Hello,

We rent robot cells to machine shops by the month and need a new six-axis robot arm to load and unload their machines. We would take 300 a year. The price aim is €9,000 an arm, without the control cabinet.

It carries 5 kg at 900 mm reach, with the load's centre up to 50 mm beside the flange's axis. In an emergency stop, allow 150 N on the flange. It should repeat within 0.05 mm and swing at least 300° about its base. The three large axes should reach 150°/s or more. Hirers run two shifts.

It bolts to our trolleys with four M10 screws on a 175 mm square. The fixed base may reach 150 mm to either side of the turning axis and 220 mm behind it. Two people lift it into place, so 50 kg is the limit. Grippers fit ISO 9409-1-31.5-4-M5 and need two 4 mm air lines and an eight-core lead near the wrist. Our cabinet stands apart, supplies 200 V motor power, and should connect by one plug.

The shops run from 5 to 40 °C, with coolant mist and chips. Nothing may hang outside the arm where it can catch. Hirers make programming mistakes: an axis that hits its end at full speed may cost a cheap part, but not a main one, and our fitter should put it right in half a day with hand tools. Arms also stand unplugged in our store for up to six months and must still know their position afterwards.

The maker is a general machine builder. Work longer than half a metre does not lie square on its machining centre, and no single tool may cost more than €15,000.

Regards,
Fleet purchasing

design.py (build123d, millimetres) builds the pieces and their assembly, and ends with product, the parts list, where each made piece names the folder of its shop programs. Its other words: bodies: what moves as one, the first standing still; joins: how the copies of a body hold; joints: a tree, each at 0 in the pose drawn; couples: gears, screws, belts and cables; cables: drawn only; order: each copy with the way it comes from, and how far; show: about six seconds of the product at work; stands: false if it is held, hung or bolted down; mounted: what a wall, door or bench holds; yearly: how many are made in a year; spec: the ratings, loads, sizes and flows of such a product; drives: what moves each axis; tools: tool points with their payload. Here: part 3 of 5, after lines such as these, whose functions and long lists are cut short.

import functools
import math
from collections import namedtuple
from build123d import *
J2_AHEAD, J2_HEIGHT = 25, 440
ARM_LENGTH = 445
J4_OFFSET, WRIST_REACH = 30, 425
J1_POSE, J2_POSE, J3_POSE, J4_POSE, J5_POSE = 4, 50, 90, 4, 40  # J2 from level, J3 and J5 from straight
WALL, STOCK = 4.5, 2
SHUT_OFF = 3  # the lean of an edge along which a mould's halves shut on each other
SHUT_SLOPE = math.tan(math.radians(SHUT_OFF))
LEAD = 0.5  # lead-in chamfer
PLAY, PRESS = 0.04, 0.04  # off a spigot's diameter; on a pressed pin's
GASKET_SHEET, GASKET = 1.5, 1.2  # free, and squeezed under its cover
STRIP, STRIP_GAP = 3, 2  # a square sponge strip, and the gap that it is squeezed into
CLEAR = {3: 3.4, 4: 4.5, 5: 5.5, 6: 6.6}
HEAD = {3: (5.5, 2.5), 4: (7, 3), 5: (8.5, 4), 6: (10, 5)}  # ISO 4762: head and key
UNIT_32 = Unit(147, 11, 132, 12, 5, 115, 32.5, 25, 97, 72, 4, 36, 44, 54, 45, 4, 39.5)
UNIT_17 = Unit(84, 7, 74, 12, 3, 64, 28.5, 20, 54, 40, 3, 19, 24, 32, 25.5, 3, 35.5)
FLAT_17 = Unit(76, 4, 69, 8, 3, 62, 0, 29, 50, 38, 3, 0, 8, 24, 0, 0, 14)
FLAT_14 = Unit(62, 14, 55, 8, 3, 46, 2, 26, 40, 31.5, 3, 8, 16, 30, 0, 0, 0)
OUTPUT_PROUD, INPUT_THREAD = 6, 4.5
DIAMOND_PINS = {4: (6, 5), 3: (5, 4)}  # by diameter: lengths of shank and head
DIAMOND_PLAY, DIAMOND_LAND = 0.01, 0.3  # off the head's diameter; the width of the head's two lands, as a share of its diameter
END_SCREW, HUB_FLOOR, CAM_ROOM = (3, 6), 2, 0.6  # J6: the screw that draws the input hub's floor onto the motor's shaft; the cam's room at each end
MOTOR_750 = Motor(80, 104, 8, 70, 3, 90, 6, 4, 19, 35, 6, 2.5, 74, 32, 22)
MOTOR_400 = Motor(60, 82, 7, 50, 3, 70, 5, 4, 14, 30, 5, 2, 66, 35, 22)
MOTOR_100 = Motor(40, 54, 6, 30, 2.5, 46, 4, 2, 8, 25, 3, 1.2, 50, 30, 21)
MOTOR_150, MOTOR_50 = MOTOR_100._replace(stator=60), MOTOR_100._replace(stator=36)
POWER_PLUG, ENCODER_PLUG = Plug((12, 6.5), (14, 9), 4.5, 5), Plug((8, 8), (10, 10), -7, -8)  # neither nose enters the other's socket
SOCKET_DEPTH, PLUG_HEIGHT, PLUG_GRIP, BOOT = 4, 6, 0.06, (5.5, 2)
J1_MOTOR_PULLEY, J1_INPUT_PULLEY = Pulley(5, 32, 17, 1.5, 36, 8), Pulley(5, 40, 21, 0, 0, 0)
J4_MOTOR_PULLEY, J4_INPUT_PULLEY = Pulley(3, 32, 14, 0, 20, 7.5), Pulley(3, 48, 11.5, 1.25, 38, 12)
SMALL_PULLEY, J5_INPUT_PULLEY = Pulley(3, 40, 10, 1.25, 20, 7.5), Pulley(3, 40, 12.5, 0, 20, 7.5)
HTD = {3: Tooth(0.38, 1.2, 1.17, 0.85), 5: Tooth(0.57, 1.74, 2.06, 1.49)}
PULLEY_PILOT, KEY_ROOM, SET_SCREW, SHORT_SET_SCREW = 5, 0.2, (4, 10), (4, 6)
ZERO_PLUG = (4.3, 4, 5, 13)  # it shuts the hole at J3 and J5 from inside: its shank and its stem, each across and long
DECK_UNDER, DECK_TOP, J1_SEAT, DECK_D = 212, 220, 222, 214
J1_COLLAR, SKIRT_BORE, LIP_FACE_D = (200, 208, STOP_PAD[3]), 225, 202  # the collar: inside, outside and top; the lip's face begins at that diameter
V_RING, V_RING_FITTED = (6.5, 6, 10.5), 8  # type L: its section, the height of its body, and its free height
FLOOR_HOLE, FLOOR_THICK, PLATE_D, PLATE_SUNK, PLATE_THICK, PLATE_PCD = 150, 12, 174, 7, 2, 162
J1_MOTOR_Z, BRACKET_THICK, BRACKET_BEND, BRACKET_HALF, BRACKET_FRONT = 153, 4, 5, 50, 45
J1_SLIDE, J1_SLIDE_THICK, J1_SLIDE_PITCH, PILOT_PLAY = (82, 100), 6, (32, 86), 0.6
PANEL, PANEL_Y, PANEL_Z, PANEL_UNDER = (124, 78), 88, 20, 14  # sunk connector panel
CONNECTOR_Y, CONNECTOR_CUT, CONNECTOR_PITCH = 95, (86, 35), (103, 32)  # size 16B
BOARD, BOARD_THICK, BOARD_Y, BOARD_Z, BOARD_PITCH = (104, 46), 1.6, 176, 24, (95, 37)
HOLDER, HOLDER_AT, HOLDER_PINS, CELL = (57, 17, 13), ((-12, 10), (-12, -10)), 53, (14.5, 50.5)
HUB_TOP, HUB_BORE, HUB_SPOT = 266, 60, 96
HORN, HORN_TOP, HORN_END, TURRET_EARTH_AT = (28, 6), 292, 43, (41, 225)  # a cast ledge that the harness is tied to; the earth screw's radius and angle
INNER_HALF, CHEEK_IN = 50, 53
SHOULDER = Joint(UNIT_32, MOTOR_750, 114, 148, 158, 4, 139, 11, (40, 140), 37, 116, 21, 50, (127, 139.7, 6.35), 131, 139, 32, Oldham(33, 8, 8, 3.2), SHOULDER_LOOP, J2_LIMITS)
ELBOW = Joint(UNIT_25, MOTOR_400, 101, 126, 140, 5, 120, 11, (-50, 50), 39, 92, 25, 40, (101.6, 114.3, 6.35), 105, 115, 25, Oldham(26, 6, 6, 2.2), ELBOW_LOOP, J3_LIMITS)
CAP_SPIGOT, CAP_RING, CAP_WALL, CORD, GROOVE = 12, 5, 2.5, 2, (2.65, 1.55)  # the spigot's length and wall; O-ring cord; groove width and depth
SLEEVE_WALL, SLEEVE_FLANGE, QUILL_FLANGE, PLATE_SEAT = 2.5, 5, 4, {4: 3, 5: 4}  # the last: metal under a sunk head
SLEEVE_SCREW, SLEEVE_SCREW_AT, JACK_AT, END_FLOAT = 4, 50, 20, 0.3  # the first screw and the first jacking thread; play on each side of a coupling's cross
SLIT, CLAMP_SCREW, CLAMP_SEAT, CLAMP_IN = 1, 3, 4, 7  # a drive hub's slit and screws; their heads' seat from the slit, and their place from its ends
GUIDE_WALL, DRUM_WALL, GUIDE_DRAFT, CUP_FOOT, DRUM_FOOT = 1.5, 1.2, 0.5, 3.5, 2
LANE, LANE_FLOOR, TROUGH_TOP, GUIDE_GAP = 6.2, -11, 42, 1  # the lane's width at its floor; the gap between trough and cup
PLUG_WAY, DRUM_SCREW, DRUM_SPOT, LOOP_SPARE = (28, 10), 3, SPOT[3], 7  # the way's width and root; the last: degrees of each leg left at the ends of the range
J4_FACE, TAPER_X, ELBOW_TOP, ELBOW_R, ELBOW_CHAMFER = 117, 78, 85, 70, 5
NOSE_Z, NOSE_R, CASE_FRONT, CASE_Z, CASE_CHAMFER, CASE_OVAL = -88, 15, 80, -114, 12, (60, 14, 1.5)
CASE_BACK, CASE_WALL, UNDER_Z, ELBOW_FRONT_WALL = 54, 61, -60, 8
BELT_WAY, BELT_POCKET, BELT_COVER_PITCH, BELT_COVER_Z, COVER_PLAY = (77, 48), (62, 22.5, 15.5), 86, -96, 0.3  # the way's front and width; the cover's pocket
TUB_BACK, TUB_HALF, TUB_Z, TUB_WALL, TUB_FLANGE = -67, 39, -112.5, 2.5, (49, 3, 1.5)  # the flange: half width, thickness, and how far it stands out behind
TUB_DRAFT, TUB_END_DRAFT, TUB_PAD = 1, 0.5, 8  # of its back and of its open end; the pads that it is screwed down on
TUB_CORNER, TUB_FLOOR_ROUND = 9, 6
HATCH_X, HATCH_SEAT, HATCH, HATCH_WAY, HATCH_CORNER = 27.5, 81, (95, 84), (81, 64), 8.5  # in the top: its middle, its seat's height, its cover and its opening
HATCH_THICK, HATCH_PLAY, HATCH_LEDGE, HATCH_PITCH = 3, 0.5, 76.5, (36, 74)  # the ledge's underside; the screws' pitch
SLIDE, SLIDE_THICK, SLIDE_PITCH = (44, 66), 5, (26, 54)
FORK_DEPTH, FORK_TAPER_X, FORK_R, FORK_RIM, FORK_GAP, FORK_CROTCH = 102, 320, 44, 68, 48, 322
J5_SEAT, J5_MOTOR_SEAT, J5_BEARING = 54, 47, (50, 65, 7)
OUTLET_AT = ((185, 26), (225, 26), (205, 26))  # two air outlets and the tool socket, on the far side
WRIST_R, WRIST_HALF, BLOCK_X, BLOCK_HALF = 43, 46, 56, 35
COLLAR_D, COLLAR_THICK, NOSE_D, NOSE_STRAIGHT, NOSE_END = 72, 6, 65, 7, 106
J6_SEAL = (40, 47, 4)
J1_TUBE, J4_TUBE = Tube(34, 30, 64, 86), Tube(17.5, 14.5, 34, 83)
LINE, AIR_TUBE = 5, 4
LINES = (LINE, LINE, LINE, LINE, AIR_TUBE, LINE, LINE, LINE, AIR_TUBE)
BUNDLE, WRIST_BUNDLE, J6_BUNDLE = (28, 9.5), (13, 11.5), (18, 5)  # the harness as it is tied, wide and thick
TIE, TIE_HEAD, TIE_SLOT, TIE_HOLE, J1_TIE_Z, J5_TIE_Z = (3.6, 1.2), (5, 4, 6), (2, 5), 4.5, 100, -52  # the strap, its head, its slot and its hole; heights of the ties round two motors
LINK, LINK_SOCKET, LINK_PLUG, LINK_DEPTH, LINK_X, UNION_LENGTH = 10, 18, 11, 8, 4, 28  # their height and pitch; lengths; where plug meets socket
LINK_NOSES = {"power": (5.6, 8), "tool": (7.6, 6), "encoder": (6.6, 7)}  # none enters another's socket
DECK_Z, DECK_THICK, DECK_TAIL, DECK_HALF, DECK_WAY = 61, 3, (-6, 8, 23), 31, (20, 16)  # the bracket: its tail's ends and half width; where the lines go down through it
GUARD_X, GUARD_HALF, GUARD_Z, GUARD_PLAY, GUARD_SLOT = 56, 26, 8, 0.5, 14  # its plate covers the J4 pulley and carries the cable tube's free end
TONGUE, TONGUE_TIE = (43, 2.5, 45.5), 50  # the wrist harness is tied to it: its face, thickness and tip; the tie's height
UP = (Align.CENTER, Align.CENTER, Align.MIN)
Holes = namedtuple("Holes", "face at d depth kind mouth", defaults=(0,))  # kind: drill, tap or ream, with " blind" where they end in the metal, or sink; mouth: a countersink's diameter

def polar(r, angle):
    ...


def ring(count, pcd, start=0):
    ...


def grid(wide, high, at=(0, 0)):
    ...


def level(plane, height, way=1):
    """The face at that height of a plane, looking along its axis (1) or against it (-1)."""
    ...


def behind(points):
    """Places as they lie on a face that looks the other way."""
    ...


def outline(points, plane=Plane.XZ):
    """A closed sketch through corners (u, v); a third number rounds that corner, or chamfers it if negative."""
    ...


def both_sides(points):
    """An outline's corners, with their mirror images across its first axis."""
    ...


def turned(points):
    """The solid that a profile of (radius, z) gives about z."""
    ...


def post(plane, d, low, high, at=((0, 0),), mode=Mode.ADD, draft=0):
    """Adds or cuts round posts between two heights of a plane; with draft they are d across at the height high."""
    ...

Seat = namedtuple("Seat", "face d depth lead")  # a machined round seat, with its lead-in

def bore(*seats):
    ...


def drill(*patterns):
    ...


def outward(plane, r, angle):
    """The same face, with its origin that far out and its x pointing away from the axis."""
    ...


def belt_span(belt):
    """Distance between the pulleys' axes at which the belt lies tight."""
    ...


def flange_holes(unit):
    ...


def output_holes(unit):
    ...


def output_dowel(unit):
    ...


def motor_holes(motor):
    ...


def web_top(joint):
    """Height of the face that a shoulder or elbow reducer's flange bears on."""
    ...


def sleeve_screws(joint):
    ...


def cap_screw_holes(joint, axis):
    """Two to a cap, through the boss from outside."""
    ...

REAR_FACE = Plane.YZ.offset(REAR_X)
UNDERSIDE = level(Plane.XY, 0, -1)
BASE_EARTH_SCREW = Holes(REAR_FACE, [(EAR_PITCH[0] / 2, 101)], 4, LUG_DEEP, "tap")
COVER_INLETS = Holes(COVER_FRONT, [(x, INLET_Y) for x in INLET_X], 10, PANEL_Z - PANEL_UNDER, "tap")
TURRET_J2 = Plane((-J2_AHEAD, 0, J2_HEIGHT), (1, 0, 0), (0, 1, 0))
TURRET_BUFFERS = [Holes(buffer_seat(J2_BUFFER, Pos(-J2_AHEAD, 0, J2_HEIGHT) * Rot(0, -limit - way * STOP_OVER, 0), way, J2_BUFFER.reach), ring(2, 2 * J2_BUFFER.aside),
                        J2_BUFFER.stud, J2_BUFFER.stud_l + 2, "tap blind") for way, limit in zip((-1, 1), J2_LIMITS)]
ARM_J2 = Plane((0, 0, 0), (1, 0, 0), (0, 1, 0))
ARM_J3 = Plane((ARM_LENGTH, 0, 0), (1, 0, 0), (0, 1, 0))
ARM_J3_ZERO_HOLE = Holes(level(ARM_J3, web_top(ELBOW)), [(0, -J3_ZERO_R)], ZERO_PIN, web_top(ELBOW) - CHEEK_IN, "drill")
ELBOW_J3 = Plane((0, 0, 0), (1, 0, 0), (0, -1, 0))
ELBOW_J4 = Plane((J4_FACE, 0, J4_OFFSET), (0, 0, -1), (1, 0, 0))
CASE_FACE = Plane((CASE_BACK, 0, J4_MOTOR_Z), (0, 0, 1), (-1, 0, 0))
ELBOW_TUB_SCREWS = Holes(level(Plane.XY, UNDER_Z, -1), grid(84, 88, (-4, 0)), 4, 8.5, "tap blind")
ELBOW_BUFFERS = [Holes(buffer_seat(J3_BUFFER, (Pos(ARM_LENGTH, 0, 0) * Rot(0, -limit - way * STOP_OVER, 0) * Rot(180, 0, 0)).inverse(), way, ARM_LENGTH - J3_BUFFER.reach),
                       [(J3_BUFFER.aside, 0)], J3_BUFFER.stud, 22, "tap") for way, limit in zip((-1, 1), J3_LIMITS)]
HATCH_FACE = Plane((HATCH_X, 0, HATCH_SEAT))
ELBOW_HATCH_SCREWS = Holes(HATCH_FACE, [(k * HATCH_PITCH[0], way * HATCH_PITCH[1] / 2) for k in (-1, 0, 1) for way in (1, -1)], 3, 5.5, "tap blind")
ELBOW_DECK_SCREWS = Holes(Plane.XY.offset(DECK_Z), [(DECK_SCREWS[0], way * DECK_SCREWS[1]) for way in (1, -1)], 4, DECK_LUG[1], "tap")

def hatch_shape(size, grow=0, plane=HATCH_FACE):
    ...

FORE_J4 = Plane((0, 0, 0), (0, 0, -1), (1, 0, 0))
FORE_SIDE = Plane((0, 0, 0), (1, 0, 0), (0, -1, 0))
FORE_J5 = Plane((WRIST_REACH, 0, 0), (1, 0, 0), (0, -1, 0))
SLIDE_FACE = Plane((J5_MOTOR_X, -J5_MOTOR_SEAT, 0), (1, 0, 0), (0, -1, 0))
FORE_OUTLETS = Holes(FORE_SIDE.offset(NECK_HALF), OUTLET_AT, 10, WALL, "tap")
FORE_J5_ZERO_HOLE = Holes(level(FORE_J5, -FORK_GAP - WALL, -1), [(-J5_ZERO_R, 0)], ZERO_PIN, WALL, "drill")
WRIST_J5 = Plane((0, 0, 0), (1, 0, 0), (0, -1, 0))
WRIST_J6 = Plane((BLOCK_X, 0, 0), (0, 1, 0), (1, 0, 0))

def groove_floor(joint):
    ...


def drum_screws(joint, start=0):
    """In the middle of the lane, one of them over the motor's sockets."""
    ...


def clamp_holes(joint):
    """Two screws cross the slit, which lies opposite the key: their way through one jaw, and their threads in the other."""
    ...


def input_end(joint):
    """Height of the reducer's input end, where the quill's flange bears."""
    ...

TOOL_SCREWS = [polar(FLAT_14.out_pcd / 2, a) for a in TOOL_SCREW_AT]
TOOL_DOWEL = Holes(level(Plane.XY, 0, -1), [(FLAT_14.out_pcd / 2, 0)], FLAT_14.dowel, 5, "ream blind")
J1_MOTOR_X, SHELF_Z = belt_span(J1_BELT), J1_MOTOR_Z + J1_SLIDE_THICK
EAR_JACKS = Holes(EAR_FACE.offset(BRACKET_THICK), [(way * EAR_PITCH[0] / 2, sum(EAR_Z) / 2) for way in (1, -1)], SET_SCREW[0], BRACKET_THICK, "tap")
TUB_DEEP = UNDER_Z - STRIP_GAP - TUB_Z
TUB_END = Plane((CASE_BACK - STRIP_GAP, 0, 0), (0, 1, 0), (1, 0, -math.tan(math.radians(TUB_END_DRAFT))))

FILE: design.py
def tub_plan(inset):
    """It runs on past the open end."""
    return outline(both_sides([(TUB_BACK + inset, TUB_HALF - inset, TUB_CORNER - inset), (CASE_WALL, TUB_HALF - inset)]), Plane.XY)


def tub_body(inset):
    """The mould shuts along its sides at the open end, so they lean more than its back."""
    back, half, deep = TUB_BACK + inset, TUB_HALF - inset, TUB_DEEP - inset
    foot = half - deep * SHUT_SLOPE
    with BuildPart() as body:
        extrude(outline([(back, 0), (back + deep * math.tan(math.radians(TUB_DRAFT)), -deep), (CASE_WALL, -deep), (CASE_WALL, 0)]), half, both=True)
        extrude(outline([(half, 0), (-half, 0), (-foot, -deep), (foot, -deep)], Plane.YZ), CASE_WALL - back, both=True, mode=Mode.INTERSECT)
        fillet([e for e in body.edges() if e.center().X < 0 and -deep + 1 < e.center().Z < -1], TUB_CORNER - inset)
        fillet([e for e in body.faces().sort_by(Axis.Z)[0].edges() if e.center().X < CASE_BACK], TUB_FLOOR_ROUND - inset)
    return body.part


def tub_envelope():
    half, thick, brim = TUB_FLANGE
    with BuildPart() as envelope:
        add(tub_body(0))
        extrude(outline(both_sides([(TUB_BACK - brim, half, 6), (CASE_WALL + 10, half)]), Plane.XY), thick, dir=(0, 0, -1), taper=TUB_DRAFT)
        under = envelope.faces().filter_by(Plane.XY).sort_by(Axis.Z)[1]
        fillet([e for e in under.inner_wires()[0].edges() if e.center().X < CASE_BACK], TUB_WALL / 2)
        split(bisect_by=TUB_END, keep=Keep.BOTTOM)
    return envelope.part


def make_j4_motor_cover():
    """A tub under the elbow housing, open at the top and toward the belt case; z = 0 is its rim, which four pads hold off the housing."""
    with BuildPart() as tub:
        add(tub_envelope())
        add(tub_body(TUB_WALL), mode=Mode.SUBTRACT)
        post(Plane.XY, TUB_PAD, 0, STRIP_GAP, ELBOW_TUB_SCREWS.at, draft=TUB_DRAFT)
        post(Plane.XY, CLEAR[4], STRIP_GAP, -TUB_FLANGE[1], ELBOW_TUB_SCREWS.at, Mode.SUBTRACT)
    return tub.part


def make_tub_strip():
    """One length of sponge strip, stuck round the tub's rim and down its open end."""
    outer = TUB_WALL - STRIP
    with BuildPart() as strip:
        add(tub_body(outer) - tub_body(TUB_WALL))
        split(bisect_by=TUB_END, keep=Keep.TOP)
        extrude(tub_plan(outer) - tub_plan(TUB_WALL), STRIP, dir=(0, 0, 1))
        split(bisect_by=TUB_END.offset(STRIP), keep=Keep.BOTTOM)
        fillet(strip.edges().filter_by(Axis.Y).group_by(Axis.X)[-1], STRIP_GAP)
    return strip.part


# The J4 belt's cover: z = 0 bears on the belt case's wall, and y = 0 lies under the housing's nose.
BELT_COVER_THICK, BELT_COVER_HIGH, BELT_COVER_EDGE = CASE_FRONT - CASE_WALL, NOSE_Z - CASE_Z, 3
BELT_COVER_BACK = level(Plane.XY, 0, -1)

BELT_COVER_SCREWS = Holes(BELT_COVER_BACK, behind([(way * BELT_COVER_PITCH / 2, BELT_COVER_Z - NOSE_Z) for way in (1, -1)]), 4, 10.5, "tap blind")


def belt_pocket(grow=0):
    with BuildSketch() as pocket:
        RectangleRounded(BELT_POCKET[0] + 2 * grow, 2 * (BELT_POCKET[1] + grow), 5.5 + grow)
    return pocket.sketch


def belt_cover_sketches():
    """Its outline, its pocket, which is open at the top, and the oval in its front."""
    side = [(INNER_HALF, -COVER_PLAY), (INNER_HALF, -BELT_COVER_HIGH, -CASE_CHAMFER)]
    with BuildSketch(Plane.XY.offset(BELT_COVER_THICK)) as oval:
        with Locations((0, -BELT_COVER_HIGH / 2)):
            SlotOverall(*CASE_OVAL[:2])
    return outline([*[(-p[0], *p[1:]) for p in side], *reversed(side)], Plane.XY), belt_pocket(), oval.sketch


def make_j4_belt_cover():
    edge, pocket, oval = belt_cover_sketches()
    with BuildPart() as cover:
        extrude(edge, BELT_COVER_THICK, dir=(0, 0, 1))
        extrude(outline([(0, 0), (0, BELT_COVER_THICK), (-BELT_COVER_HIGH, BELT_COVER_THICK, BELT_COVER_EDGE), (-BELT_COVER_HIGH, 0)], Plane.YZ), INNER_HALF, both=True, mode=Mode.INTERSECT)
        extrude(pocket, BELT_POCKET[2], dir=(0, 0, 1), mode=Mode.SUBTRACT)
        extrude(oval, CASE_OVAL[2], dir=(0, 0, -1), mode=Mode.SUBTRACT)
        extrude(belt_pocket(STRIP), STRIP_GAP, dir=(0, 0, 1), mode=Mode.SUBTRACT)  # rebates for the sponge strip, round the pocket and across the top
        Box(BELT_POCKET[0] + 2 * STRIP, 2 * STRIP_GAP, BELT_COVER_THICK, align=UP, mode=Mode.SUBTRACT)
        drill(BELT_COVER_SCREWS)
    return cover.part


def make_belt_cover_strip():
    """One length of sponge strip, stuck in the belt cover's rebates."""
    low, wide = STRIP_GAP - STRIP, BELT_POCKET[0]
    with BuildPart() as strip:
        extrude(Pos(0, 0, low) * (belt_pocket(STRIP) - belt_pocket()), STRIP, dir=(0, 0, 1))
        split(bisect_by=Plane.XZ.offset(STRIP_GAP))
        with Locations((0, STRIP / 2 - STRIP_GAP, low)):
            Box(wide + 2 * STRIP, STRIP, BELT_COVER_THICK - low, align=UP)
            Box(wide, STRIP, BELT_COVER_THICK - STRIP - low, align=UP, mode=Mode.SUBTRACT)
        fillet(strip.edges().filter_by(Axis.X).group_by(Axis.Y)[-1].group_by(Axis.Z)[0], STRIP_GAP)
    return strip.part


def hatch_blank():
    with BuildSketch() as blank:
        add(hatch_shape(HATCH, plane=Plane.XY))
        with Locations(*ELBOW_HATCH_SCREWS.at):
            Circle(CLEAR[ELBOW_HATCH_SCREWS.d] / 2, mode=Mode.SUBTRACT)
    return blank.sketch


def make_hatch_cover():
    with BuildPart() as cover:
        extrude(hatch_blank(), HATCH_THICK)
    return cover.part


def make_hatch_gasket():
    with BuildPart() as gasket:
        extrude(hatch_blank() - hatch_shape(HATCH_WAY, plane=Plane.XY), GASKET_SHEET, dir=(0, 0, 1))
    return gasket.part


def make_harness_bracket():
    """In the elbow housing's frame. Its plate is slotted below, so that it drops over the wrist harness and is then pushed onto the tube."""
    (back, front, tail), (way_x, way_half), (tongue_x, thick, tip) = DECK_TAIL, DECK_WAY, TONGUE
    end, top = GUARD_X + DECK_THICK, DECK_Z + DECK_THICK
    with BuildPart() as bracket:
        with BuildSketch(Plane.XY.offset(DECK_Z)):
            add(outline(both_sides([(back, tail, 2), (front, tail, 3), (way_x, DECK_HALF, 5), (end, DECK_HALF, 3)]), Plane.XY))
            add(outline(both_sides([(way_x - 6, way_half, 4), (tongue_x, way_half, 4)]), Plane.XY), mode=Mode.SUBTRACT)
            with Locations(*ELBOW_DECK_SCREWS.at):
                Circle(CLEAR[4] / 2, mode=Mode.SUBTRACT)
        extrude(amount=DECK_THICK)
        with BuildSketch(Plane.YZ.offset(GUARD_X)):
            add(outline([(GUARD_HALF, top), (-GUARD_HALF, top), (-GUARD_HALF, GUARD_Z, 10), (GUARD_HALF, GUARD_Z, 10)], Plane.XY))
            with Locations((0, J4_OFFSET)):
                Circle((J4_TUBE.od + GUARD_PLAY) / 2, mode=Mode.SUBTRACT)
                Rectangle(GUARD_SLOT, J4_OFFSET, align=(Align.CENTER, Align.MAX), mode=Mode.SUBTRACT)
        extrude(amount=DECK_THICK)
        add(Plane.YZ.offset(GUARD_X) * Pos(0, J4_OFFSET) * Cone((J4_TUBE.od + GUARD_PLAY) / 2 + 1, (J4_TUBE.od + GUARD_PLAY) / 2, 1, align=UP, mode=Mode.PRIVATE), mode=Mode.SUBTRACT)
        tongue = [(tongue_x, top), (tongue_x, tip, 1.5), (tongue_x + thick + TIE[1], tip, 0.8), (tongue_x + thick + TIE[1], tip + 2), (tongue_x + thick, tip + 2), (tongue_x + thick, DECK_Z - 5),
                  (GUARD_X, DECK_Z - 5), (GUARD_X, top)]
        extrude(outline(tongue), WRIST_BUNDLE[0] / 2 - 0.5, both=True)
    return bracket.part


# The guides of the rolling loops: z runs from the link's middle toward the near cap.


Guides = namedtuple("Guides", "wide floor top drum trough skirt foot roof low high")


def lean(height):
    return height * math.tan(math.radians(GUIDE_DRAFT))


def guides(joint):
    """The band's width; the drum's floor and top, and its outside and its trough's inside at the floor; the cup's lower edge, feet and roof; the middles of the band's two legs."""
    loop, wide = joint.loop, sum(LINES[joint.loop.first:])
    return Guides(wide, LANE_FLOOR, loop.roof - GUIDE_WALL, loop.drum_d / 2, loop.drum_d / 2 + LANE, TROUGH_TOP + GUIDE_GAP, web_top(joint) + SLEEVE_FLANGE, loop.roof,
                  LANE_FLOOR + wide / 2, loop.roof - wide / 2)


def drum_r(joint, z):
    return guides(joint).drum - lean(z - LANE_FLOOR)


def cup_r(joint, z):
    """The cup's inside goes on from the trough's top, and then leans as the drum does."""
    return guides(joint).trough + lean(TROUGH_TOP - LANE_FLOOR) - lean(z - TROUGH_TOP)


def opening(angle, wide, root, mouth):
    """A way through a round wall, which widens toward the wall's edge."""
    flare = abs(mouth - root) * SHUT_SLOPE
    side = outline([(wide / 2, root, 5), (wide / 2 + flare, mouth), (-wide / 2 - flare, mouth), (-wide / 2, root, 5)], Plane.YZ.offset(20))
    with BuildPart() as way:
        extrude(Rot(0, 0, angle) * side, 60, dir=(*polar(1, angle), 0))
    return way.part


def plug_way(joint, mouth):
    return opening(joint.loop.sockets, *PLUG_WAY, mouth)


def tie_slot(angle, z, r, wide=TIE_SLOT[0]):
    """Outward from that radius."""
    with Locations(Rot(0, 0, angle)), Locations((r + wide / 2, 0, z)):
        Box(wide, TIE_SLOT[1], 2 * GUIDE_WALL, mode=Mode.SUBTRACT)


def tie_holes(joint):
    """Each tie goes round the band and the wall that it lies on: through the cup's roof or the drum's floor, and back through a hole beside the band's inner edge."""
    loop, g = joint.loop, guides(joint)
    cup_z, drum_z = g.roof - g.wide - TIE[1] / 2, g.floor + g.wide + TIE[1] / 2
    places = outward(Plane.XY.offset(cup_z), cup_r(joint, cup_z) + GUIDE_WALL, loop.fixed_tie), outward(Plane.XY.offset(drum_z), drum_r(joint, drum_z), loop.moving_tie)
    return [Holes(Plane(p.origin, p.y_dir, p.x_dir), [(0, 0)], TIE_HOLE, 2 * GUIDE_WALL, "drill") for p in places]


def drum_hollow(joint):
    g = guides(joint)
    return turned([(0, g.floor - GUIDE_WALL), (g.drum - DRUM_WALL + lean(GUIDE_WALL), g.floor - GUIDE_WALL), (g.drum - DRUM_WALL - lean(g.top - g.floor), g.top), (0, g.top)])


def trough_gap(joint):
    """The sector that the trough leaves open; it narrows toward the floor."""
    loop, g = joint.loop, guides(joint)
    sector = [(0, 0), *[polar(2 * g.trough, loop.trough + 180 + k * (180 - loop.arc / 2)) for k in (-1, 0, 1)]]
    with BuildPart() as gap:
        extrude(outline(sector, Plane.XY.offset(TROUGH_TOP)), TROUGH_TOP - g.floor, dir=(0, 0, -1), taper=SHUT_OFF)
    return gap.part


def moulded_drum(joint):
    """It rounds off the motor and stands on the motor plate; its trough holds the leg that turns with the motor, and the U-turn wherever that rolls."""
    loop, g = joint.loop, guides(joint)
    under, rim, flare, screws = g.floor - GUIDE_WALL, g.trough + DRUM_WALL, lean(TROUGH_TOP - g.floor), drum_screws(joint, loop.sockets)
    with BuildPart() as guide:
        revolve(outline([(g.trough, g.floor), (rim, g.floor), (rim + flare, TROUGH_TOP), (g.trough + flare, TROUGH_TOP)]), Axis.Z)
        add(trough_gap(joint), mode=Mode.SUBTRACT)
        revolve(outline([(0, under), (rim - lean(GUIDE_WALL), under), (rim, g.floor), (g.drum, g.floor), (drum_r(joint, g.top), g.top), (0, g.top)]), Axis.Z)
        post(Plane.XY, DRUM_SPOT + 2 * DRUM_WALL, under, -joint.plate_z, screws, draft=GUIDE_DRAFT)
        add(drum_hollow(joint), mode=Mode.SUBTRACT)
        post(Plane.XY, DRUM_SPOT, g.floor, DRUM_FOOT - joint.plate_z, screws, Mode.SUBTRACT, GUIDE_DRAFT)
        post(Plane.XY, CLEAR[DRUM_SCREW], -joint.plate_z, DRUM_FOOT - joint.plate_z, screws, Mode.SUBTRACT)
        add(plug_way(joint, g.top + 1), mode=Mode.SUBTRACT)
        tie_slot(loop.moving_tie, g.floor - GUIDE_WALL / 2, g.drum + LINE - 0.2, LANE)
    return guide.part


def loop_drum(joint):
    with BuildPart() as guide:
        add(moulded_drum(joint))
        drill(tie_holes(joint)[1])
    return guide.part


def cup_envelope(joint):
    g = guides(joint)
    widest, top = cup_r(joint, g.foot) + GUIDE_WALL, g.roof + GUIDE_WALL
    with BuildPart() as envelope:
        revolve(outline([(0, g.skirt), (widest - lean(g.foot - g.skirt), g.skirt), (widest, g.foot), (widest - lean(top - g.foot), top, GUIDE_WALL), (0, top)]), Axis.Z)
        with BuildSketch(Plane.XY.offset(g.foot)) as feet:
            with PolarLocations(g.drum, 3, JACK_AT):
                RectangleRounded(joint.sleeve_pcd / 2 + SLEEVE_SCREW - g.drum, 3 * SLEEVE_SCREW, 2, align=(Align.MIN, Align.CENTER))
        extrude(feet.sketch, CUP_FOOT, taper=1)
    return envelope.part


def cup_window(joint):
    g = guides(joint)
    return opening(*joint.loop.window, g.roof - 2, g.skirt - 1)


def moulded_cup(joint):
    """It stands on the bearing sleeve and reaches down through it to the trough; it holds the cheek's leg, and keeps the band from the screws and the cap."""
    loop, g = joint.loop, guides(joint)
    with BuildPart() as guide:
        add(cup_envelope(joint))
        revolve(outline([(0, g.skirt), (cup_r(joint, g.skirt), g.skirt), (cup_r(joint, g.roof), g.roof, 0.4), (0, g.roof)]), Axis.Z, mode=Mode.SUBTRACT)
        post(Plane.XY, CLEAR[SLEEVE_SCREW], g.foot + CUP_FOOT, g.foot, ring(3, joint.sleeve_pcd, JACK_AT), Mode.SUBTRACT)
        add(cup_window(joint), mode=Mode.SUBTRACT)
        tie_slot(loop.fixed_tie, g.roof + GUIDE_WALL / 2, cup_r(joint, g.roof) - LINE - TIE_SLOT[0] + 0.2)
    return guide.part


def loop_cup(joint):
    with BuildPart() as guide:
        add(moulded_cup(joint))
        drill(tie_holes(joint)[0])
    return guide.part


def make_j2_loop_drum():
    return loop_drum(SHOULDER)


def make_j3_loop_drum():
    return loop_drum(ELBOW)


def make_j2_loop_cup():
    return loop_cup(SHOULDER)


def make_j3_loop_cup():
    return loop_cup(ELBOW)


HOLDER_HOLES = [(x + way * HOLDER_PINS / 2, y) for x, y in HOLDER_AT for way in (1, -1)]
BOARD_CORNER, BOARD_HOLE, PIN_HOLE, HEADER_AT = 3, 3.2, 1.3, (44, 0)


def make_battery_board():
    with BuildPart() as board:
        with BuildSketch():
            RectangleRounded(*BOARD, BOARD_CORNER)
            with Locations(*grid(*BOARD_PITCH)):
                Circle(BOARD_HOLE / 2, mode=Mode.SUBTRACT)
            with Locations(*HOLDER_HOLES):
                Circle(PIN_HOLE / 2, mode=Mode.SUBTRACT)
        extrude(amount=BOARD_THICK)
    return board.part


# ======== Bought units ========

RUN = 0.1  # between the parts of a unit that turn in each other
J6_SHAFT_END, SHAFT_END_THREAD = MOTOR_50.shaft_l - COLLAR_THICK, Holes(Plane.XY.offset(MOTOR_50.shaft_l), [(0, 0)], *END_SCREW, "tap")


def unit_levels(unit):
    """Heights of the neck's end, the output ring's underside, its rollers and the housing's floor; radius of the flexspline."""
    neck, ring_under = unit.out_z - OUTPUT_PROUD, unit.out_z - 2 * unit.screw - 5
    return neck, ring_under, (neck + ring_under) / 2, 8.5 if unit is FLAT_17 else 5 - unit.depth, round(0.42 * unit.out_d)


def unit_threads(unit):
    """Tapped holes in the output, and in the input end of a hollow shaft."""
    at = TOOL_SCREWS if unit is FLAT_14 else output_holes(unit)
    return (Holes(Plane.XY.offset(unit.out_z), at, unit.screw, 1.5 * unit.screw if unit.in_pcd else 2 * unit.screw + 2, "tap"),
            Holes(level(Plane.XY, -unit.in_z, -1), ring(6, unit.in_pcd), unit.in_screw, INPUT_THREAD, "tap"))


def unit_dowel(unit):
    return Holes(Plane.XY.offset(unit.out_z), TOOL_DOWEL.at if unit is FLAT_14 else output_dowel(unit), unit.dowel, unit.dowel + 2.5, "drill")


def reducer_housing(unit):
    """The circular spline, with the crossed roller bearing's outer ring and the sealed cover on the input side."""
    neck, ring_under, rollers, floor, cup = unit_levels(unit)
    race, hub, shaft = unit.out_d / 2 + RUN, unit.in_d / 2, unit.shaft / 2
    back = ([(shaft + RUN, floor), (shaft + RUN, floor - 2), (hub, floor - 2), (hub, 0)] if unit is FLAT_17 else
            [(shaft, floor), (shaft, -unit.depth), (hub - PLAY / 2, -unit.depth, -LEAD), (hub - PLAY / 2, 0)] if unit is FLAT_14 else
            [(hub + RUN, floor), (hub + RUN, -unit.depth), (unit.body / 2, -unit.depth, -1), (unit.body / 2, 0)])
    with BuildPart() as housing:
        revolve(outline([*back, (unit.od / 2, 0, -LEAD), (unit.od / 2, unit.flange, -LEAD), (unit.body / 2, unit.flange), (unit.body / 2, neck, -LEAD), (race, neck),
                         (race, rollers + 1.5), (race + 1.5, rollers), (race, rollers - 1.5), (race, ring_under - RUN), (cup + RUN, ring_under - RUN), (cup + RUN, floor)]), Axis.Z)
        drill(Holes(Plane.XY.offset(unit.flange), flange_holes(unit), CLEAR[unit.screw], unit.flange, "drill"))
    return housing.part


def flexspline(unit):
    """The thin cup, with the output ring that it turns."""
    _, ring_under, rollers, floor, cup = unit_levels(unit)
    race, hole = unit.out_d / 2, unit.shaft / 2
    with BuildPart() as output:
        revolve(outline([(hole, unit.out_z, -0.3), (race, unit.out_z, -LEAD), (race, rollers + 1.5), (race + 1.5, rollers), (race, rollers - 1.5), (race, ring_under), (cup, ring_under),
                         (cup, floor + 0.5), (cup - 1, floor + 0.5), (cup - 1, ring_under), (hole, ring_under)]), Axis.Z)
        drill(unit_threads(unit)[0], unit_dowel(unit))
    return output.part


def key(motor, low, high, play=0, mode=Mode.ADD):
    """A shaft's parallel key toward +x, or its keyway."""
    with Locations((0, 0, low)):
        Box(motor.shaft / 2 + motor.key_h + play, motor.key, high - low, align=(Align.MIN, Align.CENTER, Align.MIN), mode=mode)


def wave_generator(unit):
    """The input shaft, with the cam and its flexible bearing."""
    _, ring_under, _, floor, cup = unit_levels(unit)
    room, top, hole = (CAM_ROOM, J6_SHAFT_END + HUB_FLOOR, CLEAR[END_SCREW[0]] / 2) if unit is FLAT_14 else (RUN, unit.out_z - 3, unit.bore / 2)
    cam, cam_under, cam_top, shaft = cup - 1 - RUN, floor + room, min(floor + 14, ring_under - room), unit.shaft / 2 - RUN
    back = ([(0, -unit.in_z), (unit.shaft / 2, -unit.in_z, -LEAD), (unit.shaft / 2, cam_under)] if unit is FLAT_17 else
            [(hole, J6_SHAFT_END), (unit.bore / 2, J6_SHAFT_END), (unit.bore / 2, 0, -LEAD), (shaft, 0), (shaft, cam_under)] if unit is FLAT_14 else
            [(unit.bore / 2, -unit.in_z, -LEAD), (unit.in_d / 2, -unit.in_z, -LEAD), (unit.in_d / 2, cam_under)])
    with BuildPart() as generator:
        revolve(outline([*back, (cam, cam_under), (cam, cam_top), (shaft, cam_top), (shaft, top), (hole, top)]), Axis.Z)
        if unit is FLAT_17:
            key(MOTOR_100, 1 - unit.in_z, 5)
        elif unit is FLAT_14:
            key(MOTOR_50, 0, J6_SHAFT_END, KEY_ROOM, Mode.SUBTRACT)
        else:
            drill(unit_threads(unit)[1])
    return generator.part


def sockets(motor):
    """Seats of the power and brake plug and of the encoder plug, on the motor's +x flat; their y points to the shaft."""
    return [Plane((motor.square / 2, plug.across, plug.along - motor.stator - motor.brake), (0, 1, 0), (1, 0, 0)).location for plug in (POWER_PLUG, ENCODER_PLUG)]


def plug_nose(plug, grow=0):
    """Keyed by one cut corner."""
    return outline([(*p, -2) if k == 0 else p for k, p in enumerate(grid(*[size + grow for size in plug.nose]))], Plane.XY)


def motor_case(motor, high, low):
    """A length of the motor's body, fluted at the corners for the screws."""
    flute = HEAD[motor.screw][0] + 1
    with BuildSketch(Plane.XY.offset(high)) as section:
        RectangleRounded(motor.square, motor.square, 3)
        with Locations(*ring(4, motor.pcd + 20 * math.sqrt(2) - flute * math.sqrt(2), 45)):
            RectangleRounded(20, 20, flute / 2, mode=Mode.SUBTRACT)
    extrude(section.sketch, high - low, dir=(0, 0, -1))


def rotor_steps(motor):
    """The magnet drum, the brake disc and the code disc: diameter, from, to."""
    brake, encoder = -motor.stator, -motor.stator - motor.brake
    return ((motor.square / 2, -14, brake + 4), (motor.square / 2, brake - 8, brake - 12), (motor.square / 2, encoder - 8, encoder - 9))


def rotor_room(motor):
    post(Plane.XY, motor.shaft + 2 * RUN, motor.pilot_h, rotor_steps(motor)[2][2], mode=Mode.SUBTRACT)
    for d, high, low in rotor_steps(motor):
        post(Plane.XY, d + 1, high + RUN, low - RUN, mode=Mode.SUBTRACT)


def stator(motor):
    with BuildPart() as case:
        with BuildSketch():
            Rectangle(motor.square, motor.square)
            Circle(motor.corners / 2, mode=Mode.INTERSECT)
            with Locations(*motor_holes(motor)):
                Circle(CLEAR[motor.screw] / 2, mode=Mode.SUBTRACT)
        extrude(amount=-motor.flange)
        add(turned([(0, 0), (motor.pilot / 2, 0), (motor.pilot / 2, motor.pilot_h, -0.3), (0, motor.pilot_h)]))
        motor_case(motor, -motor.flange, -motor.stator)
        rotor_room(motor)
    return case.part


def motor_end(motor, high, low, socket, plug):
    with BuildPart() as case:
        motor_case(motor, high, low)
        rotor_room(motor)
        extrude(socket * plug_nose(plug), SOCKET_DEPTH, dir=(-1, 0, 0), mode=Mode.SUBTRACT)
    return case.part


def brake(motor):
    return motor_end(motor, -motor.stator, -motor.stator - motor.brake, sockets(motor)[0], POWER_PLUG)


def encoder(motor):
    return motor_end(motor, -motor.stator - motor.brake, -motor.stator - motor.brake - motor.encoder, sockets(motor)[1], ENCODER_PLUG)


def rotor(motor):
    end = rotor_steps(motor)[2][2]
    with BuildPart() as shaft:
        add(turned([(0, end), (motor.shaft / 2, end), (motor.shaft / 2, motor.shaft_l, -LEAD), (0, motor.shaft_l)]))
        for d, high, low in rotor_steps(motor):
            post(Plane.XY, d, high, low)
        key(motor, 8, motor.shaft_l - 1)
        if motor is MOTOR_50:
            drill(SHAFT_END_THREAD)
    return shaft.part


def lead_out(plug):
    """A plug's lead leaves it along the motor, toward the shaft."""
    return Plane((0, plug.body[1] / 2, PLUG_HEIGHT / 2), (1, 0, 0), (0, 1, 0))


def make_plug(size):
    with BuildPart() as plug:
        Box(*size.body, PLUG_HEIGHT, align=UP)
        chamfer(plug.edges().filter_by(Axis.Y).group_by(Axis.Z)[-1], 1)
        extrude(plug_nose(size, PLUG_GRIP), SOCKET_DEPTH, dir=(0, 0, -1))
        post(lead_out(size), BOOT[0], 0, BOOT[1])
    return plug.part


def link_section(grow=0):
    with BuildSketch() as section:
        RectangleRounded(LINK + grow, LINK + grow, 1)
    return section.sketch


def link_nose(kind, grow=0):
    """Keyed by one cut corner."""
    return outline([(*p, -1.5) if k == 0 else p for k, p in enumerate(grid(*[size + grow for size in LINK_NOSES[kind]]))], Plane.XY)


def make_link_socket(kind):
    """An in-line connector's two halves meet on z = 0."""
    with BuildPart() as socket:
        extrude(link_section(), -LINK_SOCKET)
        extrude(link_nose(kind), LINK_DEPTH, dir=(0, 0, -1), mode=Mode.SUBTRACT)
    return socket.part


def make_link_plug(kind):
    with BuildPart() as plug:
        extrude(link_section(-0.3), LINK_PLUG)
        extrude(link_nose(kind, PLUG_GRIP), LINK_DEPTH, dir=(0, 0, -1))
    return plug.part


def make_inline_union():
    end, r = UNION_LENGTH / 2, LINK / 2
    half = [(AIR_TUBE / 2, end), (r - 1, end, -0.3), (r - 1, end - 2), (r, end - 2, -0.5)]
    return turned([*half, *[(p[0], -p[1], *p[2:]) for p in reversed(half)]])


def make_buffer(size):
    return turned([(0, -size.stud_l), (size.stud / 2, -size.stud_l, -0.12 * size.stud), (size.stud / 2, 0), (size.d / 2, 0), (size.d / 2, size.height, 3), (0, size.height)])


def pitch_radius(pitch, teeth):
    return pitch * teeth / math.tau


def pulley_length(size):
    return size.hub_l + size.face + 2 * size.rim


def belt_middle(size):
    return size.hub_l + size.rim + size.face / 2


def pulley_blank(size):
    """An HTD pulley whose hub stands on z = 0."""
    tooth = HTD[size.pitch]
    land = pitch_radius(size.pitch, size.teeth) - tooth.line
    with BuildSketch(Plane.XY.offset(size.hub_l + size.rim)) as teeth:
        Circle(land)
        with PolarLocations(land - tooth.height + tooth.radius, size.teeth):
            Circle(tooth.radius + 0.1, mode=Mode.SUBTRACT)
    extrude(teeth.sketch, size.face)
    for low in (size.hub_l, pulley_length(size) - size.rim) if size.rim else ():
        post(Plane.XY, round(2 * land + 5), low, low + size.rim)
    if size.hub_l:
        post(Plane.XY, size.hub_d, 0, size.hub_l)


def set_screw_hole(size, motor):
    outer = pitch_radius(size.pitch, size.teeth)
    return Holes(Plane((0, outer, belt_middle(size)), (1, 0, 0), (0, 1, 0)), [(0, 0)], SET_SCREW[0], outer - 1, "tap")


def keyed_pulley(size, motor):
    with BuildPart() as pulley:
        pulley_blank(size)
        post(Plane.XY, motor.shaft, 0, pulley_length(size), mode=Mode.SUBTRACT)
        key(motor, 0, pulley_length(size), KEY_ROOM, Mode.SUBTRACT)
        drill(set_screw_hole(size, motor))
    return pulley.part


def bolted_pulley(size, unit, recess=None):
    """It centres on a hollow reducer's input end."""
    with BuildPart() as pulley:
        pulley_blank(size)
        if recess:
            bore(Seat(Plane.XY.offset(pulley_length(size)), *recess, 0.3))
        post(Plane.XY, unit.bore, 0, pulley_length(size), mode=Mode.SUBTRACT)
        bore(Seat(UNDERSIDE, unit.in_d + PLAY, PULLEY_PILOT, 0.3))
        post(Plane.XY, CLEAR[unit.in_screw], PULLEY_PILOT, pulley_length(size), ring(6, unit.in_pcd), Mode.SUBTRACT)
    return pulley.part


def timing_belt(belt):
    """Closed round the driven pulley at the origin and the motor's on +x."""
    tooth, span = HTD[belt.pitch], belt_span(belt)
    r1, r2 = pitch_radius(belt.pitch, belt.driven), pitch_radius(belt.pitch, belt.driver)
    wrap = math.degrees(math.acos((r1 - r2) / span))

    def loop(out):
        a, b = polar(r1 + out, wrap), Vector(span, 0) + polar(r2 + out, wrap)
        return Wire([Edge.make_three_point_arc((a[0], -a[1]), (-r1 - out, 0), a), Edge.make_line(a, b),
                     Edge.make_three_point_arc(b, (span + r2 + out, 0), (b.X, -b.Y)), Edge.make_line((b.X, -b.Y), (a[0], -a[1]))])

    line, start, sunk = loop(0), math.radians(180 - wrap) * r1, tooth.line + tooth.height - tooth.radius
    along = [(start + k * belt.pitch) / line.length % 1 for k in range(belt.teeth)]
    with BuildPart() as band:
        with BuildSketch():
            add(Face(loop(tooth.back - tooth.line)))
            add(Face(loop(-tooth.line)), mode=Mode.SUBTRACT)
            with Locations(*[line @ t + (line % t).cross(Vector(0, 0, sunk)) for t in along]):
                Circle(tooth.radius)
        extrude(amount=belt.width / 2, both=True)
    return band.part


def ball_row(size):
    """Pitch diameter and ball of a thin section bearing."""
    return (size[0] + size[1]) / 2, (size[1] - size[0]) / 4


def bearing_ring(size, outer):
    (pitch, ball), wide = ball_row(size), size[2]
    r0, r1 = (pitch / 2 + 0.3 * ball, size[1] / 2) if outer else (size[0] / 2, pitch / 2 - 0.3 * ball)
    with BuildPart() as race:
        with BuildSketch(Plane.XZ):
            add(outline([(r0, 0, -0.3), (r1, 0, -0.3), (r1, wide, -0.3), (r0, wide, -0.3)], Plane.XY))
            with Locations((pitch / 2, wide / 2)):
                Circle(0.52 * ball, mode=Mode.SUBTRACT)
        revolve(axis=Axis.Z)
    return race.part


def bearing_balls(size):
    (pitch, ball), wide = ball_row(size), size[2]
    with BuildPart() as balls:
        add(turned(grid(0.35 * ball, 0.8 * ball, (pitch / 2, wide / 2 + 0.2 * ball))))
        with Locations((0, 0, wide / 2)), PolarLocations(pitch / 2, 24):
            Sphere(ball / 2)
    return balls.part


def make_lip_seal():
    shaft, seat, wide = J6_SEAL[0] / 2, J6_SEAL[1] / 2, J6_SEAL[2]
    return turned([(seat, 0, -0.3), (seat, wide), (shaft + 0.6, wide), (shaft + 0.6, 1.8), (shaft - 0.2, 0.9), (shaft + 0.6, 0), (shaft + 1.4, 0), (shaft + 1.4, wide - 1), (seat - 1, wide - 1), (seat - 1, 0)])


def o_ring_bore(joint):
    return round(groove_floor(joint) - 0.5)


def make_o_ring(inside):
    with BuildPart() as cord:
        Torus((inside + CORD) / 2, CORD / 2)
    return cord.part


def make_v_ring():
    """Its free bore is about an eighth smaller than the collar, and it is drawn as stretched; its lip is drawn laid back, a few tenths into the face that it runs on."""
    r, (section, body, _), lip = J1_COLLAR[1] / 2 - 0.1, V_RING, V_RING_FITTED + 0.3
    return turned([(r, 0), (r + section - 2, 0), (r + section - 2, body - 1.5), (r + 1.5, body - 0.8), (r + section, lip - 1), (r + section, lip), (r, body)])


def make_zero_plug():
    shank, deep, stem, long = ZERO_PLUG
    return turned([(0, -deep), (shank / 2, -deep, -0.5), (shank / 2, 0), (stem / 2, 0), (stem / 2, long, 1), (0, long)])


GROMMET_GRIP, GROMMET_BARB = 0.5, 1.5


def make_grommet(d):
    """A blanking grommet for a hole in a cast wall; z = 0 is the wall's outer face."""
    r = d / 2 + GROMMET_GRIP
    return turned([(0, 1.5), (r + 3, 1.5, 1), (r + 3, 0), (r, 0), (r, -WALL), (r + GROMMET_BARB, -WALL), (r - 1, -WALL - 3.5), (r - 3, -WALL - 3.5), (r - 3, 0), (0, 0)])


def make_washer(hole, d, thick):
    return turned(grid((d - hole) / 2, thick, ((d + hole) / 4, thick / 2)))


def make_dowel(d, length):
    return turned([(0, 0), (d / 2, 0, -d / 10), (d / 2, length, -d / 10), (0, length)])


def make_diamond_pin(d):
    """Its shank stands on z = 0; its head hangs below, with the lands toward y."""
    (shank, head), thick, thin, land = DIAMOND_PINS[d], (d + PRESS) / 2, (d - DIAMOND_PLAY) / 2, DIAMOND_LAND * d / 2
    shoulder = math.sqrt(thin**2 - land**2)
    with BuildPart() as pin:
        revolve(outline([(0, -head), (thin, -head, -d / 5), (thin, 0), (0, 0)]), Axis.Z)
        extrude(outline(both_sides([(-d / 3, 0), (-land, shoulder), (0, d), (land, shoulder), (d / 3, 0)]), Plane.XY), head, dir=(0, 0, -1), mode=Mode.INTERSECT)
        revolve(outline([(0, 0), (thick, 0), (thick, shank, -d / 10), (0, shank)]), Axis.Z)
    return pin.part


def hexagon(flats, low, high, mode=Mode.ADD):
    with BuildSketch(Plane.XY.offset(low)) as section:
        RegularPolygon(flats / 2, 6, major_radius=False)
    extrude(section.sketch, high - low, mode=mode)


@functools.cache
def make_screw(d, length):
    head, flats = HEAD[d]
    with BuildPart() as screw:
        revolve(outline([(0, -length), (d / 2, -length, -0.12 * d), (d / 2, 0), (head / 2, 0), (head / 2, d, -d / 10), (0, d)]), Axis.Z)
        hexagon(flats, 0.45 * d, d, Mode.SUBTRACT)
    return screw.part


def make_set_screw(d, length):
    with BuildPart() as screw:
        revolve(outline([(0, -length), (d / 2, -length, -0.12 * d), (d / 2, 0), (0, 0)]), Axis.Z)
        hexagon(d / 2, -0.75 * d, 0, Mode.SUBTRACT)
    return screw.part


HOOD_FLANGE, HOOD, INSERT, INSERT_BACK = (113, 43, 4), (93, 43, 28), (83, 34, 32), 8  # size 16B
CONTACTS, CONTACT_PITCH = (12, 6), (6, 5)
FITTING_HEAD, FITTING_THREAD = 11, 12
LUG_THICK, LUG_REACH, LOCK_WASHER = 0.8, 18, (4.1, 7.6, 0.9)  # DIN 127 B


def make_connector_housing():
    with BuildPart() as housing:
        with BuildSketch():
            RectangleRounded(*HOOD_FLANGE[:2], 3)
            with Locations(*grid(*CONNECTOR_PITCH)):
                Circle(CLEAR[4] / 2, mode=Mode.SUBTRACT)
        extrude(amount=HOOD_FLANGE[2])
        with BuildSketch():
            RectangleRounded(*HOOD[:2], 6)
        extrude(amount=HOOD[2])
        post(Plane.XZ, 6, -HOOD[1] / 2 - 4, HOOD[1] / 2 + 4, [(-22, 18), (22, 18)])  # studs for the hood's levers
        with BuildSketch():
            RectangleRounded(*INSERT[:2], 5)
        extrude(amount=HOOD[2], mode=Mode.SUBTRACT)
    return housing.part


def make_connector_insert():
    with BuildPart() as insert:
        with BuildSketch(Plane.XY.offset(-INSERT_BACK)):
            RectangleRounded(*INSERT[:2], 5)
        extrude(amount=INSERT[2])
        with BuildSketch(insert.faces().sort_by(Axis.Z)[-1]):
            with GridLocations(*CONTACT_PITCH, *CONTACTS):
                Rectangle(2.5, 2.5)
        extrude(amount=-8, mode=Mode.SUBTRACT)
    return insert.part


def panel_fitting(passage):
    """An M10 x 1 body with a hexagon, which seats on z = 0."""
    with BuildPart() as fitting:
        revolve(outline([(0, -FITTING_THREAD), (5, -FITTING_THREAD, -0.6), (5, 0), (4.5, 0), (4.5, FITTING_HEAD, -0.5), (0, FITTING_HEAD)]), Axis.Z)
        hexagon(12, 0, 5)
        post(Plane.XY, *passage, mode=Mode.SUBTRACT)
    return fitting.part


def make_air_union():
    return panel_fitting((AIR_TUBE, -FITTING_THREAD, FITTING_HEAD))


def make_tool_socket():
    with BuildPart() as socket:
        add(panel_fitting((7, 5, FITTING_HEAD)))
        post(Plane.XY, 5.4, 5, FITTING_HEAD - 1)
        post(Plane.XY, 0.8, 6, FITTING_HEAD - 1, [(0, 0), *ring(7, 3.3)], Mode.SUBTRACT)
    return socket.part


def make_earth_terminal():
    with BuildPart() as lug:
        with BuildSketch():
            Circle(4)
            Rectangle(10, 4, align=(Align.MIN, Align.CENTER))
            Circle(2.15, mode=Mode.SUBTRACT)
        extrude(amount=LUG_THICK)
        post(Plane.YZ, 4.5, 7, LUG_REACH, [(0, 2.25)])
    return lug.part


CELL_Z = 8.5


def make_cell_holder():
    with BuildPart() as holder:
        Box(*HOLDER, align=UP)
        post(Plane.YZ, CELL[0] + 0.1, -CELL[1] / 2, CELL[1] / 2, [(0, CELL_Z)], Mode.SUBTRACT)
        with Locations((0, 0, CELL_Z)):
            Box(CELL[1], CELL[0] - 1, HOLDER[2], align=UP, mode=Mode.SUBTRACT)
        post(Plane.XY, 1, 0, -BOARD_THICK - 1, ring(2, HOLDER_PINS))
    return holder.part


def make_cell():
    r, half = CELL[0] / 2, CELL[1] / 2
    return turned([(0, -half), (r, -half, 0.5), (r, half - 1.2, 0.5), (2.2, half - 1.2), (2.2, half), (0, half)])


def make_tie(wide, thick, head=90):
    """Drawn round the harness and what it is tied to; z runs along the harness, and the head lies at +y (90) or +x (0)."""
    with BuildPart() as tie:
        with BuildSketch():
            RectangleRounded(thick + 2 * TIE[1], wide + 2 * TIE[1], 1.5)
            RectangleRounded(thick, wide, 0.3, mode=Mode.SUBTRACT)
        extrude(amount=TIE[0] / 2, both=True)
        with Locations(Rot(0, 0, head - 90)), Locations((0, (wide if head else thick) / 2, 0)):
            Box(*TIE_HEAD, align=(Align.CENTER, Align.MIN, Align.CENTER))
    return tie.part


def make_motor_tie(motor, bundle):
    """Drawn round a motor's body and the cables that lie on its +x flat."""
    half, land = motor.square / 2, motor_holes(motor)[0][0] - (HEAD[motor.screw][0] + 1) / 2
    inside = outline(both_sides([(half + bundle[1], bundle[0] / 2), (half, land), (land, half), (-land, half), (-half, land)]), Plane.XY)
    with BuildPart() as tie:
        with BuildSketch():
            add(inside)
            offset(amount=TIE[1])
            add(inside, mode=Mode.SUBTRACT)
        extrude(amount=TIE[0] / 2, both=True)
        with Locations((0, half, 0)):
            Box(6, 4, 6, align=(Align.CENTER, Align.MIN, Align.CENTER))
    return tie.part


# ======== Where things sit ========


def lift(z, way=1):
    return level(Plane.XY, z, way).location


def spin(angle):
    return Rot(0, 0, angle)


BASE = Location()
TURRET = spin(J1_POSE)
ARM = TURRET * Pos(-J2_AHEAD, 0, J2_HEIGHT) * Rot(0, -J2_POSE, 0)
CASE = ARM * Pos(ARM_LENGTH, 0, 0) * Rot(0, -J3_POSE, 0) * Rot(180, 0, 0)
FORE = CASE * Pos(0, 0, J4_OFFSET) * Rot(J4_POSE, 0, 0)
WRIST = FORE * Pos(WRIST_REACH, 0, 0) * Rot(0, J5_POSE, 0)

REAR = REAR_FACE.location
COVER = REAR * lift(GASKET)
CONNECTOR = COVER * Pos(0, CONNECTOR_Y, PANEL_Z)
BATTERY_BOARD = COVER * Pos(0, BOARD_Y) * lift(BOARD_Z, -1)
HOLDERS = [BATTERY_BOARD * Pos(*at, BOARD_THICK) for at in HOLDER_AT]

EARTHS = [REAR * Pos(*BASE_EARTH_SCREW.at[0]) * spin(-90), TURRET * outward(Plane.XY.offset(HUB_TOP), *TURRET_EARTH_AT).location]
SHIMS = [REAR * Pos(*at) * spin(180 * k) for k, at in enumerate(EAR_JACKS.at)]
BOTTOM = lift(PLATE_SUNK, -1)

J1_UNIT = lift(J1_SEAT)
J1_PULLEY = J1_UNIT * lift(PULLEY_PILOT - UNIT_32.in_z, -1)
J1_BELT_Z = J1_PULLEY.position.Z - belt_middle(J1_INPUT_PULLEY)
J1_SLIDE_PLACE = Pos(J1_MOTOR_X, 0, J1_MOTOR_Z)
J1_MOTOR = J1_SLIDE_PLACE * spin(90)
J1_DRIVER = J1_MOTOR * lift(J1_BELT_Z - J1_MOTOR_Z - belt_middle(J1_MOTOR_PULLEY))
J1_TIE = J1_MOTOR * lift(J1_TIE_Z - J1_MOTOR_Z) * spin(180)
HORN_TIE = TURRET * Plane((0, -HORN_END - 8, HORN_TOP + (BUNDLE[1] - HORN[1]) / 2), (0, 0, 1), (0, -1, 0)).location

Stack = namedtuple("Stack", "fixed moving housing output generator motor disc quill sleeve bearing cup drum ties caps cap_screws")


def stack(joint, fixed, moving):
    """The places of a shoulder's or elbow's parts along its axis; the motor rides in the link that it turns."""
    loop, g, seat, turn = joint.loop, guides(joint), lift(web_top(joint) + joint.unit.flange, -1), spin(-joint.loop.sockets)
    motor, cup, drum = moving * lift(joint.plate_z) * turn, fixed * lift(0, -1), moving * lift(0, -1)
    off, high, low, upright = (LINE - GUIDE_WALL) / 2, g.high + GUIDE_WALL / 2, g.low - GUIDE_WALL / 2, Rot(0, -GUIDE_DRAFT, 0) * Rot(90, 0, 0)
    ties = [cup * spin(loop.fixed_tie) * Pos(cup_r(joint, high) - off, 0, high) * upright, drum * spin(loop.moving_tie) * Pos(drum_r(joint, low) + off, 0, low) * upright * spin(180)]
    sunk = joint.cap_d / 2 + 1 - groove_floor(joint) / 2 - SHORT_SET_SCREW[1]
    return Stack(fixed, moving, fixed * seat, moving * seat * spin(-360 / joint.unit.count), moving * turn * seat, motor,
                 motor * lift(joint.motor.shaft_l + END_FLOAT), moving * lift(input_end(joint)) * turn, cup * lift(web_top(joint)), moving * lift(-INNER_HALF), cup, drum, ties,
                 [fixed * lift(way * joint.face, way) for way in (1, -1)], [fixed * holes.face.location * lift(-sunk) for holes in cap_screw_holes(joint, Plane.XY)])


J2 = stack(SHOULDER, TURRET * TURRET_J2.location, ARM * ARM_J2.location)
J3 = stack(ELBOW, ARM * ARM_J3.location, CASE * ELBOW_J3.location)
J2_BUFFERS, J3_BUFFERS = ([link * seat.face.location * Pos(*at) for seat in seats for at in seat.at] for link, seats in ((TURRET, TURRET_BUFFERS), (CASE, ELBOW_BUFFERS)))

J4_UNIT, J4_OUTPUT = CASE * ELBOW_J4.location, FORE * FORE_J4.location * lift(J4_FACE)
J4_PULLEY = J4_UNIT * lift(PULLEY_PILOT - UNIT_17.in_z, -1)
J4_BELT_BACK = UNIT_17.in_z - PULLEY_PILOT + belt_middle(J4_INPUT_PULLEY)
J4_SLIDE = CASE * CASE_FACE.location * lift(SLIDE_THICK, -1)
J4_MOTOR = J4_SLIDE * spin(-90)
J4_DRIVER = J4_MOTOR * lift(J4_FACE - J4_BELT_BACK - CASE_BACK + SLIDE_THICK - belt_middle(J4_MOTOR_PULLEY))
TUB, BELT_COVER = CASE * lift(UNDER_Z - STRIP_GAP), CASE * Plane((CASE_WALL, 0, NOSE_Z), (0, 1, 0), (1, 0, 0)).location
HATCH_PLACE = CASE * HATCH_FACE.location
LINK_ROW = CASE * Plane((LINK_X, 0, DECK_Z + DECK_THICK + LINK / 2), (0, 1, 0), (1, 0, 0)).location
LINKS = {kind: LINK_ROW * Pos(k * LINK, 0, 0) for k, kind in enumerate(LINK_NOSES, -1)}
LINK_TIE = LINK_ROW * Pos(0, -DECK_THICK / 2, sum(DECK_TAIL[:2]) / 2 - LINK_X - 3) * spin(90)
UNIONS = [LINK_ROW * Pos(way * 2 * LINK, 0, -LINK_SOCKET / 3) for way in (-1, 1)]
WRIST_TIE = CASE * Pos(TONGUE[0] + (TONGUE[1] - WRIST_BUNDLE[1]) / 2, 0, TONGUE_TIE)

J5_FIXED, J5_MOVING = FORE * FORE_J5.location, WRIST * WRIST_J5.location
J5_UNIT, J5_OUTPUT = (axis * lift(J5_SEAT + FLAT_17.flange, -1) for axis in (J5_FIXED, J5_MOVING))
J5_PULLEY = J5_FIXED * lift(J5_MOTOR_SEAT + MOTOR_100.shaft_l - pulley_length(J5_INPUT_PULLEY))
J5_SLIDE = FORE * SLIDE_FACE.location
J5_MOTOR = J5_SLIDE * spin(-90)
J5_DRIVER = J5_MOTOR * lift(MOTOR_100.shaft_l - pulley_length(SMALL_PULLEY))
J5_TIE = J5_MOTOR * lift(J5_TIE_Z)
J5_NEAR = J5_FIXED * lift(-J5_SEAT, -1)
LIDS = [FORE * FORE_SIDE.location * lift(way * FORK_RIM, way) for way in (1, -1)]
OUTLETS = [FORE * FORE_OUTLETS.face.location * Pos(*at) for at in OUTLET_AT]
INLETS = [COVER * Pos(*at, PANEL_Z) for at in COVER_INLETS.at]

J6_MOTOR = WRIST * WRIST_J6.location
J6_TIE = J6_MOTOR * lift(sockets(MOTOR_50)[0].position.Z + POWER_PLUG.body[1] / 2 + BOOT[1] + 2)
J6_UNIT = J6_MOTOR * lift(COLLAR_THICK)
TOOL = J6_UNIT * lift(FLAT_14.out_z)

BEARINGS = ((J2.bearing, SHOULDER.bearing), (J3.bearing, ELBOW.bearing), (J5_MOVING * lift(-WRIST_HALF), J5_BEARING))
ZERO_PLUGS = [link * holes.face.location * Pos(*holes.at[0]) for link, holes in ((ARM, ARM_J3_ZERO_HOLE), (FORE, FORE_J5_ZERO_HOLE))]
PLUGS = {axis: [place * socket for socket in sockets(motor)] for axis, place, motor in (
    ("J1", J1_MOTOR, MOTOR_750), ("J2", J2.motor, MOTOR_750), ("J3", J3.motor, MOTOR_400), ("J4", J4_MOTOR, MOTOR_150), ("J5", J5_MOTOR, MOTOR_100), ("J6", J6_MOTOR, MOTOR_50))}


def pin_place(output, unit):
    """On a reducer's output face, with x pointing away from the axis."""
    x, y = unit_dowel(unit).at[0]
    return output * Pos(x, y, unit.out_z) * spin(math.degrees(math.atan2(y, x)))


def on_shaft(place, motor, z, screw):
    return place * Pos(0, motor.shaft / 2 + screw[1], z) * Rot(-90, 0, 0)


SET_SCREWS = [*[on_shaft(place, motor, belt_middle(size), SET_SCREW) for place, size, motor in (
    (J1_DRIVER, J1_MOTOR_PULLEY, MOTOR_750), (J5_DRIVER, SMALL_PULLEY, MOTOR_100), (J5_PULLEY, J5_INPUT_PULLEY, MOTOR_100))], *[shim * lift(SET_SCREW[1]) for shim in SHIMS]]
SHORT_SET_SCREWS = [on_shaft(J4_DRIVER, MOTOR_150, belt_middle(J4_MOTOR_PULLEY), SHORT_SET_SCREW), *J2.cap_screws, *J3.cap_screws]


# ---- Screws: the body that carries them, thread, length, the face that the heads bear on, and their places on it ----
# Class 12.9; all but the two earth screws go in with medium thread locker.
# Sealant goes under the flanges of the J2 to J6 reducers and of the bearing sleeves, on the output faces at J2 to J5, under the J2 and J6 motor plates, the J6 housing and the bottom plate, and over the caps' set screws.
Screws = namedtuple("Screws", "body d length face at")


def fork_screws(axis, joint, at, parent, child, lengths):
    unit, motor, jaw, (flange, output, held) = joint.unit, joint.motor, clamp_holes(joint)[0], lengths
    return {
        f"{axis} flange": Screws(parent, unit.screw, flange, at.housing * lift(0, -1), flange_holes(unit)),
        f"{axis} output": Screws(child, unit.screw, output, at.moving * lift(joint.wall - PLATE_SEAT[unit.screw], -1), output_holes(unit)),
        f"{axis} motor": Screws(child, motor.screw, held, at.motor * lift(-motor.flange, -1), behind(motor_holes(motor))),
        f"{axis} hub": Screws(f"{axis} rotor", CLAMP_SCREW, 10, at.motor * jaw.face.location, jaw.at),
        f"{axis} quill": Screws(f"{axis} rotor", unit.in_screw, 8, at.quill * lift(QUILL_FLANGE), ring(6, unit.in_pcd)),
        f"{axis} sleeve": Screws(parent, SLEEVE_SCREW, 12, at.sleeve * lift(SLEEVE_FLANGE), sleeve_screws(joint)),
        f"{axis} cup": Screws(parent, SLEEVE_SCREW, 8, at.sleeve * lift(SLEEVE_FLANGE + CUP_FOOT), ring(3, joint.sleeve_pcd, JACK_AT)),
        f"{axis} drum": Screws(child, DRUM_SCREW, 8, at.drum * lift(DRUM_FOOT - joint.plate_z), drum_screws(joint, joint.loop.sockets))}


def motor_screws(body, place, motor, length):
    return Screws(body, motor.screw, length, place * lift(-motor.flange, -1), behind(motor_holes(motor)))


SCREWS = {
    "J1 pulley": Screws("J1 input", 4, 20, J1_PULLEY * lift(pulley_length(J1_INPUT_PULLEY)), ring(6, UNIT_32.in_pcd)),
    "J1 flange": Screws("base", 5, 20, J1_UNIT * lift(UNIT_32.flange), flange_holes(UNIT_32)),
    "J1 motor": motor_screws("base", J1_MOTOR, MOTOR_750, 16),
    "J1 slide": Screws("base", 5, 10, J1_SLIDE_PLACE * lift(J1_SLIDE_THICK + BRACKET_THICK), grid(*J1_SLIDE_PITCH)),
